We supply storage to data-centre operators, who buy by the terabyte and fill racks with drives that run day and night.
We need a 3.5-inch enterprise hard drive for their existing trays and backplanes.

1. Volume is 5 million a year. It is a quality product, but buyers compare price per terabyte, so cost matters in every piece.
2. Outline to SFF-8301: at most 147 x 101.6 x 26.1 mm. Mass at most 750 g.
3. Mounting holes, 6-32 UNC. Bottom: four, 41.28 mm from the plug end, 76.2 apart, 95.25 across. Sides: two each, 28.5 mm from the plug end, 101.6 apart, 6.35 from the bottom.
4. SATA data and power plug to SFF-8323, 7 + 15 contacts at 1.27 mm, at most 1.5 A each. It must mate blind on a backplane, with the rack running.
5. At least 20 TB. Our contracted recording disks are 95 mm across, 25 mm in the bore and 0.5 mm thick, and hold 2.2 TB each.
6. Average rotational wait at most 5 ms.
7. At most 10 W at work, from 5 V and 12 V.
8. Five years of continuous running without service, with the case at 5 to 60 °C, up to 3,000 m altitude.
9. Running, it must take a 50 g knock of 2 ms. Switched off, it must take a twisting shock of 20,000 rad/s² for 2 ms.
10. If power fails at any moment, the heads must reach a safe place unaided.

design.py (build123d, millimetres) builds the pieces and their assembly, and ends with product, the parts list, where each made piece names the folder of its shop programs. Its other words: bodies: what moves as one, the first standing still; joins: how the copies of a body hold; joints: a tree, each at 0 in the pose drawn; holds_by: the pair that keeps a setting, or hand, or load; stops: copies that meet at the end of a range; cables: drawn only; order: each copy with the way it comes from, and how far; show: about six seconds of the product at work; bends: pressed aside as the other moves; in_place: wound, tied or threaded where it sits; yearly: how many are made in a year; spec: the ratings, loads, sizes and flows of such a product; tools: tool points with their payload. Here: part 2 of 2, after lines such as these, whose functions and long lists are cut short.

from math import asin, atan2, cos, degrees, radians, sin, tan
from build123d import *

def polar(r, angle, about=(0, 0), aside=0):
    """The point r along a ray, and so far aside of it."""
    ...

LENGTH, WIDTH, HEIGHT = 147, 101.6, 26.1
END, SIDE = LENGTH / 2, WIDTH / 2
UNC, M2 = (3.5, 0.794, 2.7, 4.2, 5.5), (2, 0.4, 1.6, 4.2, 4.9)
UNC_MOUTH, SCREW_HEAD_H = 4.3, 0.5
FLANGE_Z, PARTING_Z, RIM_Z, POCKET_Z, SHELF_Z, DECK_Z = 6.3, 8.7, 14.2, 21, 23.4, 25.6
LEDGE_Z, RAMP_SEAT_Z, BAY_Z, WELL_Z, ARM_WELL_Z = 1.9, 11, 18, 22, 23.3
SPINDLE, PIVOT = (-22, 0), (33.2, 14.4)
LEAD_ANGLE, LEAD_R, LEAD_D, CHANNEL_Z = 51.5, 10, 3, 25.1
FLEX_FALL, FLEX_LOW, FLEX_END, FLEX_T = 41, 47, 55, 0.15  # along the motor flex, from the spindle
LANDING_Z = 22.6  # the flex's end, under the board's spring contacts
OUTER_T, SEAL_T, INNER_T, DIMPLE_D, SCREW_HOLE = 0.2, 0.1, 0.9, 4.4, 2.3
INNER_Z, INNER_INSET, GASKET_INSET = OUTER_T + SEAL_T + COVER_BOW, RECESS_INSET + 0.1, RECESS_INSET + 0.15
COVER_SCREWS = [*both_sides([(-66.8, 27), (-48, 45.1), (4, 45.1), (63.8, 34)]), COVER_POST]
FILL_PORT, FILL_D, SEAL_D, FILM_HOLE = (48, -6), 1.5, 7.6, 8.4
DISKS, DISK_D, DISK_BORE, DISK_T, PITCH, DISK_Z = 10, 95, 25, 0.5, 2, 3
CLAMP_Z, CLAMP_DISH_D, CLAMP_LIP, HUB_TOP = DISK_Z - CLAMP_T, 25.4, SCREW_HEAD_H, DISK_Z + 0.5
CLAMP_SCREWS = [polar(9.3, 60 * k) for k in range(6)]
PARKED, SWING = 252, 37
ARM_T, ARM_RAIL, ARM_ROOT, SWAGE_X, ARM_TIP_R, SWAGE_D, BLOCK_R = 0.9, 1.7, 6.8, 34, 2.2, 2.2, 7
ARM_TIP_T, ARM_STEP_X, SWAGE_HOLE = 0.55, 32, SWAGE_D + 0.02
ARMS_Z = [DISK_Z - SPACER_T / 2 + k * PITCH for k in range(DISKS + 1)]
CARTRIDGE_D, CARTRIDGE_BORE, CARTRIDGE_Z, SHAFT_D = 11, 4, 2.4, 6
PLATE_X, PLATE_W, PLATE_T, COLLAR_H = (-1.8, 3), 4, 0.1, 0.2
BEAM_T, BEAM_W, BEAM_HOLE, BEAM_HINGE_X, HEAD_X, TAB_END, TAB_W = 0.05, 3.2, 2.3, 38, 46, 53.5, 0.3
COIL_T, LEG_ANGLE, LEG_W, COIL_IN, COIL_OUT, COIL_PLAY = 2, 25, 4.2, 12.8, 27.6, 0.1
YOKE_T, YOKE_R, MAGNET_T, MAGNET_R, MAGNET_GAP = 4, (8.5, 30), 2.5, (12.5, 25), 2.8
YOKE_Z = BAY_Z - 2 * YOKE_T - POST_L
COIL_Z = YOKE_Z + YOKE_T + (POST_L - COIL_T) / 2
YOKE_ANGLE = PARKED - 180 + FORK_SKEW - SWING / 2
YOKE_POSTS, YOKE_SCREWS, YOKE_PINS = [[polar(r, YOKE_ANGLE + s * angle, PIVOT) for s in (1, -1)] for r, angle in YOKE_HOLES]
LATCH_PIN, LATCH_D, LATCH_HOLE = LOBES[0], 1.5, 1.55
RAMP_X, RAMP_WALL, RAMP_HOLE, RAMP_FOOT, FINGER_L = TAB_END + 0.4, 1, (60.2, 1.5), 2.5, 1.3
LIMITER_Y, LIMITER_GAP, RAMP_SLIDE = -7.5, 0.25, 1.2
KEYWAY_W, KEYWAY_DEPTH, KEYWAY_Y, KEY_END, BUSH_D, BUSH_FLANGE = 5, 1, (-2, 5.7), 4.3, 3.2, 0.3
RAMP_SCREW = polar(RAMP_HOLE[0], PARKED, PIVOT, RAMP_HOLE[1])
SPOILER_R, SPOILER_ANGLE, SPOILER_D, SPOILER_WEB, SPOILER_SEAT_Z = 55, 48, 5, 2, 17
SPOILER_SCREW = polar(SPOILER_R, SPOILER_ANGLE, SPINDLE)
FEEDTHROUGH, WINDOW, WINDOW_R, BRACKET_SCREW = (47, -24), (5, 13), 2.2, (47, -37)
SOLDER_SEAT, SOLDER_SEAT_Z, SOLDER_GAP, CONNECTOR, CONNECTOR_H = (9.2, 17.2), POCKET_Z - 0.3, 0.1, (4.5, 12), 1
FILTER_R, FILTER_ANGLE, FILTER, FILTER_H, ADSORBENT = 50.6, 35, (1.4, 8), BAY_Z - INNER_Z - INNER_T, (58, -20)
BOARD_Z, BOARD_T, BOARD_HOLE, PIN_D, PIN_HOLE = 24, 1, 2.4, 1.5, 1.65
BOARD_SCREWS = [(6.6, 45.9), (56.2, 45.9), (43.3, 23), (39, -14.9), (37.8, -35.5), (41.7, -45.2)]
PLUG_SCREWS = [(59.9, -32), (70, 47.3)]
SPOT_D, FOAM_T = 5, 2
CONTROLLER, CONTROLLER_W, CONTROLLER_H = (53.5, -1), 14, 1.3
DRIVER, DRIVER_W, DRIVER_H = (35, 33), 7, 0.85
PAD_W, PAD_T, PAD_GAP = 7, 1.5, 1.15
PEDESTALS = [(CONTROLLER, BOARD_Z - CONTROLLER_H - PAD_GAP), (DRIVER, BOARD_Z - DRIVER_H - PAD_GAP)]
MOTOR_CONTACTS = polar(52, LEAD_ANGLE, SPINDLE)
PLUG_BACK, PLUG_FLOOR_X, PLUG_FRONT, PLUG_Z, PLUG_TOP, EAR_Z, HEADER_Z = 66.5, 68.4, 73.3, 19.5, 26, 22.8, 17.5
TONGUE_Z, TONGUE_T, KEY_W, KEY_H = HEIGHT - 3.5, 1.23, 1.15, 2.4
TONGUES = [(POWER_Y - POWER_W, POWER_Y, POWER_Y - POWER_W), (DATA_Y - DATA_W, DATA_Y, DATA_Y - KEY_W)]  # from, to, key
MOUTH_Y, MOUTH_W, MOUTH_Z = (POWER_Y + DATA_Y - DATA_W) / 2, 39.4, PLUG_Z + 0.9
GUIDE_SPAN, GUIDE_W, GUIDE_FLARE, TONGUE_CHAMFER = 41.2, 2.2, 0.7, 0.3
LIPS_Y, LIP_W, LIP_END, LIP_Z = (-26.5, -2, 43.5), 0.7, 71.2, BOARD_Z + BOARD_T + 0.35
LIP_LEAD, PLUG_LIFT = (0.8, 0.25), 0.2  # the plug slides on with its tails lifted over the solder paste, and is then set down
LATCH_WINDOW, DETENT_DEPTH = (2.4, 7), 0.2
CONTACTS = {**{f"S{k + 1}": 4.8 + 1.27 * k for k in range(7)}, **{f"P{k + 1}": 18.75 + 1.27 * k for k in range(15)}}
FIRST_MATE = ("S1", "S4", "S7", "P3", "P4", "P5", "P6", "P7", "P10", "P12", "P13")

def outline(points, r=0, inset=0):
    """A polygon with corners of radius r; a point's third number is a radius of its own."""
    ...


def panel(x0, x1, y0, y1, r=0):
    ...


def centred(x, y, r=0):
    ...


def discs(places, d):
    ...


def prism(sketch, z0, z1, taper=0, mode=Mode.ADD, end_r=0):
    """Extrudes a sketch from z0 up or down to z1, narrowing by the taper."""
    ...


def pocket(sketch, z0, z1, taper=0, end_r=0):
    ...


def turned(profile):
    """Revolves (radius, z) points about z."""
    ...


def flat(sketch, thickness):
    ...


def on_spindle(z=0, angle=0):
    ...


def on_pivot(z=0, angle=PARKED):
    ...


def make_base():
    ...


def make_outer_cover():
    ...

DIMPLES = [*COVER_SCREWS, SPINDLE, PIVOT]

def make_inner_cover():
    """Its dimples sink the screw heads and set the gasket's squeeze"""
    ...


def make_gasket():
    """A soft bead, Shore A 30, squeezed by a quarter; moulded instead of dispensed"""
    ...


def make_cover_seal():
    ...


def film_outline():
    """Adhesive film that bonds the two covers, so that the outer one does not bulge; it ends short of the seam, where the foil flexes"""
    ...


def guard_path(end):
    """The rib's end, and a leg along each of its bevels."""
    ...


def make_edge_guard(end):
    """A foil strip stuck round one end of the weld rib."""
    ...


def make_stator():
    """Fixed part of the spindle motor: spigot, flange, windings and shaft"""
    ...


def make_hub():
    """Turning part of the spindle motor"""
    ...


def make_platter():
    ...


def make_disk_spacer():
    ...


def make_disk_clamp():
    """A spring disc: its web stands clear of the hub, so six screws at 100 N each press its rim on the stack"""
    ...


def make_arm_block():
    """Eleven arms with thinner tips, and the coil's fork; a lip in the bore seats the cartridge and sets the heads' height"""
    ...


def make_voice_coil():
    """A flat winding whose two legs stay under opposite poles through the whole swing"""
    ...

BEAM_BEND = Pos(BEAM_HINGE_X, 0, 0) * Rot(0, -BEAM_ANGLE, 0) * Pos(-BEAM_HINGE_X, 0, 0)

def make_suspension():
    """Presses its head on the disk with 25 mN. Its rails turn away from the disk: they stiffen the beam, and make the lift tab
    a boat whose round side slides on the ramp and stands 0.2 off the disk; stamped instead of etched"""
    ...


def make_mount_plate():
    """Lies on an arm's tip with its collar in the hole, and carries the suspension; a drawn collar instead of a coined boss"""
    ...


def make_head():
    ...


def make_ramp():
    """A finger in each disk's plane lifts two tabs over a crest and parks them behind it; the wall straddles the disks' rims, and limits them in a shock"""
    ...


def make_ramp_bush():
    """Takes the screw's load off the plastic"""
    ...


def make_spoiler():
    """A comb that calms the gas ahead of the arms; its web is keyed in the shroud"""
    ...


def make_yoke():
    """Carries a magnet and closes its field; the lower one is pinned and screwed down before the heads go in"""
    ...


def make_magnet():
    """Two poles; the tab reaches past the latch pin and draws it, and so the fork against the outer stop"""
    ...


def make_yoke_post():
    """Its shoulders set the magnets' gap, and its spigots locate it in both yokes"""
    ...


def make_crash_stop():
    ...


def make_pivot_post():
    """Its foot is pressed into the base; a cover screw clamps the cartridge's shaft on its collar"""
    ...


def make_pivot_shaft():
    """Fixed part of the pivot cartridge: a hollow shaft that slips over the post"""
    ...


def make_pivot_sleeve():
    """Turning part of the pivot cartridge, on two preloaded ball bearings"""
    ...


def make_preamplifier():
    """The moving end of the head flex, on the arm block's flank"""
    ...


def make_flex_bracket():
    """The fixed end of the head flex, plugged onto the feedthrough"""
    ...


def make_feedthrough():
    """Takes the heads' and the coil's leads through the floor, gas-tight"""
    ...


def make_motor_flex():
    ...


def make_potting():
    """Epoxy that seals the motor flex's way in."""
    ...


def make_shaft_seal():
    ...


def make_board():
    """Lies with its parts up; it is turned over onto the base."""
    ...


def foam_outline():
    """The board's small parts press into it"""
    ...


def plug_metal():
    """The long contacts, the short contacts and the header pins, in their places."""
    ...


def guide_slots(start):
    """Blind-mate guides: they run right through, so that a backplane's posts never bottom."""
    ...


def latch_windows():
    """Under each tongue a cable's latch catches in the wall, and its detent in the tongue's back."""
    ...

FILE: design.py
def plug_body():
    """The housing, before the contacts take their room."""
    tongue_z, front = TONGUE_Z - TONGUE_T / 2, Plane.YZ.offset(PLUG_FRONT)
    with BuildPart() as plug:
        prism(panel(PLUG_BACK, PLUG_FRONT, -2, 43.5), PLUG_Z, PLUG_TOP)
        prism(panel(PLUG_BACK, PLUG_FRONT, -10, -2), PLUG_Z, BOARD_Z)
        prism(panel(PLUG_BACK, PLUG_FRONT, -26.5, -10), EAR_Z, PLUG_TOP)
        prism(panel(PLUG_BACK, PLUG_FRONT, -26.5, -10), EAR_Z, HEADER_Z, 0.5)
        prism(outline([(57.2, -34.6), (63, -34.6), (64.2, -33.4), (PLUG_FRONT, -33.4), (PLUG_FRONT, -26.5), (PLUG_BACK, -26.5), (63.6, -29.4), (57.2, -29.4)]), EAR_Z, BOARD_Z)
        prism(panel(PLUG_BACK, PLUG_FRONT, 43.5, 50), EAR_Z, BOARD_Z)
        pocket(discs(PLUG_SCREWS, SCREW_HOLE), EAR_Z, BOARD_Z)
        # Lips that hook over the board's edge, each with a lead-in
        with BuildSketch(*[Plane.XZ.offset(-y) for y in LIPS_Y]):
            add(outline([(PLUG_BACK, LIP_Z + LIP_LEAD[1]), (PLUG_BACK + LIP_LEAD[0], LIP_Z), (LIP_END, LIP_Z), (LIP_END, PLUG_TOP), (PLUG_BACK, PLUG_TOP)]))
        extrude(amount=LIP_W, both=True)
        # Mouth, guide slots with their funnel, and the header's well
        pocket(panel(PLUG_FLOOR_X, END, MOUTH_Y - MOUTH_W / 2, MOUTH_Y + MOUTH_W / 2), MOUTH_Z, PLUG_TOP)
        for slot in guide_slots(PLUG_BACK):
            pocket(slot, MOUTH_Z, BOARD_Z)
        loft([front.offset(-depth) * panel(MOUTH_Y - GUIDE_SPAN / 2 - flare, MOUTH_Y + GUIDE_SPAN / 2 + flare, MOUTH_Z - flare / 2, BOARD_Z + flare)
              for depth, flare in ((0, GUIDE_FLARE), (1.5 * GUIDE_FLARE, 0))], mode=Mode.SUBTRACT)
        with BuildSketch(front):
            add(panel(-25.3, -13.2, HEADER_Z + 1, PLUG_TOP - 1))
        extrude(amount=PLUG_FLOOR_X - PLUG_FRONT, taper=0.5, mode=Mode.SUBTRACT)
        # Tongues with their keys and chamfered tips
        for y0, y1, key in TONGUES:
            with BuildPart():
                prism(panel(PLUG_FLOOR_X, PLUG_FRONT, y0, y1), tongue_z, tongue_z + TONGUE_T)
                prism(panel(PLUG_FLOOR_X, PLUG_FRONT, key, key + KEY_W), tongue_z, tongue_z + KEY_H)
                chamfer(edges().group_by(Axis.X)[-1], TONGUE_CHAMFER)
        for window in latch_windows():
            pocket(window, PLUG_Z, tongue_z + DETENT_DEPTH)
    return plug.part


def make_plug_housing():
    with BuildPart() as housing:
        add(plug_body())
        add(sum(plug_metal(), []), mode=Mode.SUBTRACT)
    return housing.part

def make_screw(length, head=3.6):
    """M2 wafer-head screw with a six-lobe recess."""
    r = head / 2
    with BuildPart() as screw:
        turned([(0, -length), (0.8, -length), (1, 0.2 - length), (1, 0), (r, 0), (r, SCREW_HEAD_H - 0.15), (r - 0.15, SCREW_HEAD_H), (0, SCREW_HEAD_H)])
        pocket(outline([polar(0.55 if k % 2 else 0.85, 30 * k) for k in range(12)]), SCREW_HEAD_H, -0.3)
    return screw.part


def inside(places, z):
    """Places of screws that are driven from the cover's side."""
    return [Pos(*p, z) * Rot(180, 0, 0) for p in places]


SWAGES = [on_pivot(ARMS_Z[k + up] + (0.5 - up) * ARM_TIP_T) * Rot(180 * up, 0, 0) for k in range(DISKS) for up in (0, 1)]
BEAMS = [place * Pos(0, 0, PLATE_T) for place in SWAGES]

if __name__ == "__main__":
    platter, spacer, beam, head, seal = make_platter(), make_disk_spacer(), make_suspension(), make_head(), make_cover_seal()
    yoke, magnet, post, stop = make_yoke(), make_magnet(), make_yoke_post(), make_crash_stop()
    screw_4, screw_5, screw_6, screw_7, screw_18 = [make_screw(length) for length in (4, 5, 6, 7, 18)]
    screw_19 = make_screw(19, head=5.5)
    plate, pad = make_mount_plate(), flat(centred(PAD_W, PAD_W, 1), PAD_T)
    long_contacts, short_contacts, header_pins = plug_metal()
    assembly = Compound(children=[
        Location() * make_base(),  # Base-1
        Location() * make_outer_cover(),  # Outer cover-1
        Pos(0, 0, INNER_Z) * make_inner_cover(),  # Inner cover-1
        Pos(0, 0, INNER_Z + INNER_T) * make_gasket(),  # Gasket-1
        *[Pos(*p, INNER_Z - SEAL_T) * seal for p in (*DIMPLES, FILL_PORT)],  # Cover seal
        Pos(0, 0, INNER_Z - SEAL_T) * flat(film_outline(), SEAL_T),  # Cover film-1
        Pos(guard_path(1)[0] - 0.08, 0, 0.5) * make_edge_guard(1),  # Rear edge guard-1
        Pos(0.08 - guard_path(-1)[0], 0, 0.5) * Rot(0, 0, 180) * make_edge_guard(-1),  # Front edge guard-1
        on_spindle() * make_stator(),  # Motor stator-1
        on_spindle() * make_hub(),  # Motor hub-1
        *[on_spindle(DISK_Z + k * PITCH) * platter for k in range(DISKS)],  # Platter
        *[on_spindle(DISK_Z + DISK_T + k * PITCH) * spacer for k in range(DISKS - 1)],  # Disk spacer
        on_spindle(CLAMP_Z) * make_disk_clamp(),  # Disk clamp-1
        *[on_spindle() * place * screw_4 for place in inside(CLAMP_SCREWS, CLAMP_Z)],  # Clamp screw
        Location() * make_motor_flex(),  # Motor flex-1
        Location() * make_potting(),  # Potting-1
        on_spindle(CHANNEL_Z, LEAD_ANGLE) * make_shaft_seal(),  # Shaft seal-1
        Pos(PIVOT) * make_pivot_post(),  # Pivot post-1
        on_pivot() * make_pivot_shaft(),  # Pivot shaft-1
        on_pivot(CARTRIDGE_Z) * make_pivot_sleeve(),  # Pivot sleeve-1
        on_pivot() * make_arm_block(),  # Arm block-1
        on_pivot(COIL_Z) * make_voice_coil(),  # Voice coil-1
        on_pivot(COIL_Z) * Pos(LATCH_PIN) * flat(discs([(0, 0)], LATCH_D), COIL_T),  # Latch pin-1
        on_pivot(DISK_Z) * make_preamplifier(),  # Preamplifier-1
        *[place * beam for place in BEAMS],  # Suspension
        *[place * Pos(SWAGE_X, 0) * plate for place in SWAGES],  # Mount plate
        *[place * BEAM_BEND * Pos(HEAD_X, 0, BEAM_T) * head for place in BEAMS],  # Head
        on_pivot() * make_ramp(),  # Ramp-1
        Pos(*RAMP_SCREW, RAMP_SEAT_Z - RAMP_FOOT) * make_ramp_bush(),  # Ramp bush-1
        Pos(SPOILER_SCREW) * Rot(0, 0, SPOILER_ANGLE) * make_spoiler(),  # Spoiler-1
        *[on_pivot(z, YOKE_ANGLE) * yoke for z in (BAY_Z - YOKE_T, YOKE_Z)],  # Yoke
        *[on_pivot(z, YOKE_ANGLE) * magnet for z in (BAY_Z - YOKE_T - MAGNET_T, YOKE_Z + YOKE_T)],  # Magnet
        *[Pos(*p, YOKE_Z + YOKE_T) * post for p in YOKE_POSTS],  # Yoke post
        *[Pos(*p, YOKE_Z + YOKE_T + 0.1) * stop for p in YOKE_POSTS],  # Crash stop
        *[place * screw_19 for place in inside(YOKE_POSTS, YOKE_Z)],  # Long screw
        *[place * screw_7 for place in inside(YOKE_SCREWS, BAY_Z - YOKE_T)],  # Yoke screw
        inside([SPOILER_SCREW], YOKE_Z)[0] * screw_18,  # Spoiler screw-1
        inside([RAMP_SCREW], RAMP_SEAT_Z - RAMP_FOOT - BUSH_FLANGE)[0] * screw_6,  # Ramp screw-1
        inside([BRACKET_SCREW], BAY_Z - 2)[0] * screw_5,  # Bracket screw-1
        *[place * screw_4 for place in inside([*COVER_SCREWS, SPINDLE], LEDGE_Z - INNER_T)],  # Cover screw
        inside([PIVOT], LEDGE_Z - INNER_T)[0] * screw_5,  # Pivot screw-1
        Pos(FEEDTHROUGH) * make_feedthrough(),  # Feedthrough-1
        Pos(FEEDTHROUGH) * make_flex_bracket(),  # Flex bracket-1
        on_spindle(BAY_Z - FILTER_H, FILTER_ANGLE) * Pos(FILTER_R, 0) * flat(centred(*FILTER), FILTER_H),  # Dust filter-1
        Pos(*ADSORBENT, INNER_Z + INNER_T) * flat(centred(10, 16, 2), 9),  # Adsorbent box-1
        Pos(0, 0, BOARD_Z + BOARD_T) * Rot(180, 0, 0) * make_board(),  # Board-1
        Pos(*CONTROLLER, BOARD_Z - CONTROLLER_H) * flat(centred(CONTROLLER_W, CONTROLLER_W), CONTROLLER_H),  # Controller-1
        Pos(*DRIVER, BOARD_Z - DRIVER_H) * flat(centred(DRIVER_W, DRIVER_W), DRIVER_H),  # Driver chip-1
        *[Pos(*place, z) * pad for place, z in PEDESTALS],  # Thermal pad
        Pos(0, 0, POCKET_Z) * flat(foam_outline(), FOAM_T),  # Board foam-1
        Pos(*MOTOR_CONTACTS, LANDING_Z + FLEX_T) * Rot(0, 0, LEAD_ANGLE) * flat(centred(2.4, 5.6), BOARD_Z - LANDING_Z - FLEX_T),  # Motor connector-1
        Pos(*FEEDTHROUGH, BOARD_Z - CONNECTOR_H) * flat(centred(*CONNECTOR), CONNECTOR_H),  # Head connector-1
        Pos(55.2, -24.1, BOARD_Z + BOARD_T) * flat(centred(6, 6.2, 0.6), SEAL_T),  # Board label-1
        Location() * make_plug_housing(),  # Plug housing-1
        *long_contacts,  # Long contact
        *short_contacts,  # Short contact
        *header_pins,  # Header pin
        *[Pos(*p, BOARD_Z + BOARD_T) * screw_4 for p in BOARD_SCREWS],  # Board screw
        *[Pos(*p, BOARD_Z + BOARD_T) * screw_5 for p in PLUG_SCREWS],  # Plug screw
    ])


def made(name, material, finish, **more):
    return {name: {"folder": name.lower().replace(" ", "_"), "material": material, "finish": finish, **more}}


def bought(name, what, material, finish, grams, **more):
    return {name: {"bought": what, "material": material, "finish": finish, "grams": grams, **more}}


def screw(name, length):
    return bought(name, f"M2x{length} wafer-head screw, T6, with locking patch", "stainless steel 304", "stainless steel", round(0.06 + 0.02 * length, 2),
                  threads=[{"male": True, "d": 2, "pitch": M2[1], "from": [0, 0, 0], "to": [0, 0, -length]}])


def threads(holes, way):
    return [{"male": False, "d": 2, "pitch": M2[1], "from": [x, y, z], "to": [x, y, z + way * M2[3]]} for x, y, z in holes]


def copies(name, count):
    return [f"{name}-{k + 1}" for k in range(count)]


def put(*names, way=(0, 0, -1), travel=30, **more):
    return {"put": list(names), "from": list(way), "travel": travel, **more}


def arm_point(x, y, z):
    return [*polar(x, PARKED, PIVOT, y), z]


UP, ALONG_ARM = (0, 0, 1), (*polar(1, PARKED), 0)
MOTOR = "fluid-bearing spindle motor, 3-phase, 12 V 4 W, 7200 rpm"
CARTRIDGE = "pivot cartridge 11 x 4 x 15.3, two preloaded ball bearings"
HEADS, SUSPENSIONS, PLATES = [copies(name, 2 * DISKS) for name in ("Head", "Suspension", "Mount plate")]
PLUG_METAL = copies("Long contact", len(FIRST_MATE)) + copies("Short contact", len(CONTACTS) - len(FIRST_MATE)) + copies("Header pin", 2)

product = {
    "name": "3.5-inch helium-filled enterprise hard drive",
    "yearly": 5000000,
    "pieces": {
        **made("Base", "aluminium A380", "#1b1b1d paint"),  # a black electro-coat, bright where it is milled
        **made("Outer cover", "aluminium 3003-H14", "aluminium"),
        **made("Inner cover", "stainless steel 304", "stainless steel"),
        **made("Gasket", "rubber EPDM", "black rubber"),
        **made("Cover seal", "aluminium 1050-H14", "aluminium"),
        **made("Cover film", "PET", "white plastic"),
        **made("Rear edge guard", "aluminium 1050-H14", "aluminium", flexible=True),
        **made("Front edge guard", "aluminium 1050-H14", "aluminium", flexible=True),
        **made("Disk spacer", "aluminium 6061-T6", "aluminium"),
        **made("Disk clamp", "aluminium 7075-T6", "aluminium"),
        **made("Shaft seal", "PET", "white plastic"),
        **made("Pivot post", "stainless steel 304", "stainless steel"),
        **made("Arm block", "aluminium 6061-T6", "aluminium"),
        **made("Suspension", "stainless spring steel 301", "stainless steel", flexible=True),
        **made("Mount plate", "stainless steel 304", "stainless steel"),
        **made("Latch pin", "cold-heading steel C10C", "nickel"),
        **made("Ramp", "acetal (POM)", "#e0b060 plastic"),
        **made("Spoiler", "PBT-GF30", "black plastic"),
        **made("Yoke", "steel DC01", "nickel"),
        **made("Yoke post", "stainless steel 303", "stainless steel"),
        **made("Crash stop", "rubber FKM", "black rubber"),
        **made("Board", "FR4", "#4f9a68 plastic"),
        **made("Board foam", "foam", "#7aa0b8 plastic"),
        **made("Plug housing", "PPS-GF40", "#262628 plastic"),
        **made("Long contact", "brass C260", "gold"),
        **made("Short contact", "brass C260", "gold"),
        **made("Header pin", "brass C260", "gold"),
        **bought("Motor stator", MOTOR, "steel", "stainless steel", 26, threads=threads([(0, 0, LEDGE_Z)], 1)),
        **bought("Motor hub", MOTOR, "steel", "stainless steel", 42, threads=threads([(*p, HUB_TOP) for p in CLAMP_SCREWS], 1)),
        **bought("Platter", "magnetic platter 95 x 25 x 0.5, 2.2 TB", "aluminium", "chrome", 9),
        **bought("Motor flex", "motor flex circuit, four tracks", "polyimide", "#c8702a plastic", 0.1),
        **bought("Potting", "epoxy potting resin", "epoxy", "#1b1b1d plastic", 0.1),
        **bought("Pivot shaft", CARTRIDGE, "steel", "stainless steel", 1.9),
        **bought("Pivot sleeve", CARTRIDGE, "steel", "stainless steel", 5),
        **bought("Ramp bush", "flanged compression limiter for M2, knurled", "brass", "brass", 0.15),
        **bought("Voice coil", "bonded voice coil, 8 ohm, 0.5 W", "copper", "copper", 3.8),
        **bought("Preamplifier", "20-channel preamplifier on flex, 0.5 W", "polyimide", "#c8702a plastic", 0.4),
        **bought("Head", "recording head slider with gimbal and piezo stages", "ceramic", "#303034 plastic", 0.001),
        **bought("Magnet", "neodymium arc magnet N48M, two poles", "neodymium", "nickel", 8.3),
        **bought("Feedthrough", "hermetic feedthrough connector, 20 pins, gold pads outside", "ceramic", "#e8e4d8 plastic", 1.5),
        **bought("Flex bracket", "head flex bracket with 20-pin socket", "PPS-GF40", "black plastic", 1.2),
        **bought("Dust filter", "recirculation filter pad", "felt", "white plastic", 0.05),
        **bought("Adsorbent box", "activated carbon adsorbent box", "PC", "white plastic", 1.5),
        **bought("Controller", "disk controller chip, BGA-256, 2 W", "epoxy", "black plastic", 0.6),
        **bought("Thermal pad", "thermal pad 7 x 7 x 1.5, 3 W/mK", "silicone", "#8fb0c8 plastic", 0.15),
        **bought("Driver chip", "spindle and voice coil driver chip, QFN-48", "epoxy", "black plastic", 0.15),
        **bought("Motor connector", "compression connector, four spring contacts, 1.25 working height", "LCP", "black plastic", 0.03),
        **bought("Head connector", "compression connector, 20 gold spring contacts, 1.0 working height, 0.4 travel", "LCP", "black plastic", 0.1),
        **bought("Board label", "blank polyester label 6 x 6.2", "PET", "white plastic", 0.01),
        **screw("Clamp screw", 4), **screw("Cover screw", 4), **screw("Board screw", 4),
        **screw("Bracket screw", 5), **screw("Plug screw", 5), **screw("Pivot screw", 5),
        **screw("Ramp screw", 6), **screw("Yoke screw", 7), **screw("Spoiler screw", 18), **screw("Long screw", 19),
    },
    "bodies": {
        "base": ["Base-1"],
        "disk pack": ["Motor hub-1", "Disk clamp-1", *copies("Platter", DISKS), *copies("Disk spacer", DISKS - 1), *copies("Clamp screw", 6)],
        "head stack": ["Arm block-1", "Pivot sleeve-1", "Voice coil-1", "Latch pin-1", "Preamplifier-1", *SUSPENSIONS, *PLATES, *HEADS],
    },
    "joins": [
        ["Outer cover-1", "Base-1", "weld"],  # laser seam, all round
        ["Outer cover-1", "Cover film-1", "glue"],
        ["Pivot post-1", "Base-1", "press"],
        ["Feedthrough-1", "Base-1", "solder"],  # on the nickel-plated seat
        ["Ramp bush-1", "Ramp-1", "press"],
        *[[name, "Base-1", "glue"] for name in ("Motor stator-1", "Motor flex-1", "Potting-1", "Shaft seal-1",
                                                "Board foam-1", *copies("Thermal pad", 2), "Rear edge guard-1", "Front edge guard-1")],
        *[[name, "Inner cover-1", "glue"] for name in ("Gasket-1", "Adsorbent box-1", "Cover film-1", *copies("Cover seal", len(DIMPLES) + 1))],
        *[[name, "Arm block-1", "glue"] for name in ("Pivot sleeve-1", "Voice coil-1", "Latch pin-1", "Preamplifier-1")],
        *[[a, b, "weld"] for a, b in zip(PLATES, SUSPENSIONS)],  # laser spots
        *[[name, "Arm block-1", "crimp"] for name in PLATES],  # a ball swages each collar out into its arm
        *[[a, b, "glue"] for a, b in zip(HEADS + copies("Magnet", 2), SUSPENSIONS + copies("Yoke", 2))],
        *[["Plug housing-1", name, "overmould"] for name in PLUG_METAL],
        *[[name, "Board-1", "solder"] for name in (*PLUG_METAL, "Controller-1", "Driver chip-1", "Motor connector-1", "Head connector-1")],
        ["Board label-1", "Board-1", "glue"],
    ],
    "joints": [
        {"name": "spindle", "type": "hinge", "on": "base", "moves": "disk pack", "at": [*SPINDLE, DISK_Z], "axis": [0, 0, -1]},
        {"name": "seek", "type": "hinge", "on": "base", "moves": "head stack", "at": [*PIVOT, COIL_Z], "axis": [0, 0, -1], "range": [0, SWING],
         "holds_by": ["Suspension-1", "Ramp-1"]},  # parked, the lanes' crests and the magnets' pull on the latch pin hold it; at work, the coil's current
    ],
    "stops": [{"joint": "seek", "at": 0, "between": ["Arm block-1", "Crash stop-1"]},
              {"joint": "seek", "at": SWING, "between": ["Arm block-1", "Crash stop-2"]}],
    "bends": [[name, "Ramp-1"] for name in SUSPENSIONS],
    "cables": [
        *[{"d": 1, "finish": "#c8702a plastic", "through": [
            ["head stack", arm_point(8, 6.9, z), [*polar(1, PARKED + 60), 0]],
            ["base", [FEEDTHROUGH[0] - 4.25, FEEDTHROUGH[1] + 9, z], [0, -1, 0]]]} for z in range(7, 14)],
        # The coil's two leads
        *[{"d": 0.3, "finish": "copper", "through": [
            ["head stack", arm_point(-11, 1, COIL_Z + COIL_T / 2 * (1 + s)), [0, 0, s]],
            ["head stack", arm_point(-6, 6.4, COIL_Z + COIL_T / 2 + 2.4 * s), [*polar(1, PARKED + 40), 0]],
            ["head stack", arm_point(0, 7.7, COIL_Z + COIL_T / 2 + 2.4 * s), list(ALONG_ARM)]]} for s in (-1, 1)],
        *[{"d": 0.1, "finish": "#c8702a plastic", "through": [
            ["head stack", arm_point(x, y, z), [*polar(-1, PARKED - 8), 0]] for x, y, z in (
                (HEAD_X - 0.4 + 2 * d, 0.35, arm + s * 0.55), (HEAD_X - 2, 2.3 + d, arm + s * 0.55), (SWAGE_X + 2, 2.6 + d, arm + s * 0.2),
                (13, 5.6 + d, arm + s * 0.2), (9, 6.1 + d, DISK_Z + 0.6 * (arm + s * 0.5)))]}
          for k in range(DISKS) for arm, s in ((ARMS_Z[k], 1), (ARMS_Z[k + 1], -1)) for d in (0, 0.4)],
    ],

    "order": [
        put("Base-1"), put("Pivot post-1"), put("Feedthrough-1", way=UP), put("Motor stator-1", "Motor hub-1"),
        put("Motor flex-1", way=UP), {"put": ["Potting-1"], "in_place": "poured"}, put("Shaft seal-1", way=UP),
        put(f"Platter-{DISKS}"),
        *[put(f"{name}-{k}") for k in range(DISKS - 1, 0, -1) for name in ("Disk spacer", "Platter")],
        put("Disk clamp-1"), put(*copies("Clamp screw", 6)),
        {"put": ["Spoiler-1"], "path": [[*polar(5.5, SPOILER_ANGLE), 0], [0, 0, -25]]}, put("Spoiler screw-1"),
        *[{"group": f"magnet {k}", "steps": [put(f"Yoke-{k}"), put(f"Magnet-{k}", way=(0, 0, way))]} for k, way in ((1, -1), (2, 1))],
        put("@magnet 1"), put(*copies("Yoke screw", 2)),
        *[{"group": f"gimbal {k}", "steps": [put(name[k], way=(0, 0, (-1) ** k)) for name in (PLATES, SUSPENSIONS, HEADS)]} for k in range(2 * DISKS)],
        {"group": "head stack", "steps": [
            put("Arm block-1"), put("Voice coil-1"), put("Latch pin-1"),
            *[{"put": [f"@gimbal {k}"], "path": [[0, 0, (-1) ** k * (COLLAR_H + 0.03)], [*polar(8, PARKED), 0]]} for k in range(2 * DISKS)],
            put("Preamplifier-1", way=(*polar(1, PARKED + 90), 0)),
            put("Pivot shaft-1", "Pivot sleeve-1", way=UP)]},
        {"group": "ramp", "steps": [put("Ramp-1"), put("Ramp bush-1")]},
        {"put": ["@ramp"], "path": [[*polar(RAMP_SLIDE, PARKED + 90), 0], [0, 0, -25]]}, put("Ramp screw-1"),
        put("@head stack", turn={"at": [*PIVOT, 0], "axis": [0, 0, 1], "angle": 9}), put("Flex bracket-1"), put("Bracket screw-1"),
        put(*copies("Yoke post", 2)), put(*copies("Crash stop", 2)), put("@magnet 2"), put(*copies("Long screw", 2)), put("Dust filter-1"),
        {"group": "inner cover", "steps": [put("Inner cover-1"), put("Gasket-1", "Adsorbent box-1", way=UP)]},
        put("@inner cover"), put(*copies("Cover screw", len(DIMPLES) - 1), "Pivot screw-1"), put(*copies("Cover seal", len(DIMPLES) + 1)),
        # Before the weld the drive is filled with helium and tested with its board, which then comes off again
        put("Cover film-1"), put("Outer cover-1"), put("Rear edge guard-1", "Front edge guard-1"),
        {"group": "plug", "steps": [put(*PLUG_METAL), put("Plug housing-1", way=(1, 0, 0))]},  # it is moulded round them
        {"group": "board", "steps": [put("Board-1"), put("Controller-1", "Driver chip-1", "Motor connector-1", "Head connector-1"),
                                     {"put": ["@plug"], "path": [[0, 0, -PLUG_LIFT], [30, 0, 0]]}, put("Board label-1", way=UP)]},
        put("Board foam-1", *copies("Thermal pad", 2), way=UP), put("@board", way=UP),
        put(*copies("Board screw", len(BOARD_SCREWS)), *copies("Plug screw", 2), way=UP),
    ],
    "show": [{"move": {"spindle": 720}, "seconds": 1.5},
             {"move": {"spindle": 1800, "seek": SWING - 1}, "seconds": 1.5, "steady": True},
             {"move": {"spindle": 2520, "seek": 12}, "seconds": 1, "steady": True},
             {"move": {"spindle": 3240, "seek": 28}, "seconds": 1, "steady": True},
             {"move": {"spindle": 3960, "seek": 0}, "seconds": 1, "steady": True}],
    "spec": {"size": [LENGTH, WIDTH, HEIGHT],
             "grams": 670,
             "volts": 12, "watts": 9,  # it takes 5 V as well
             "amps": {"Long contact-11": 0.67},  # three contacts share the 2 A of spin-up; the standard rates each for 1.5 A
             "mates": [["Base-1", "drive 3.5"], ["Plug housing-1", "SATA device plug SFF-8323"]],
             "swap": {"pull": [-1, 0, 0], "grip": "Base-1", "tools": True},  # it is pulled in its tray, then unscrewed from it
             "air": {"in": [-1, 0, 0], "watts": 9, "rise": 10, "m_s": 1.5}},
}
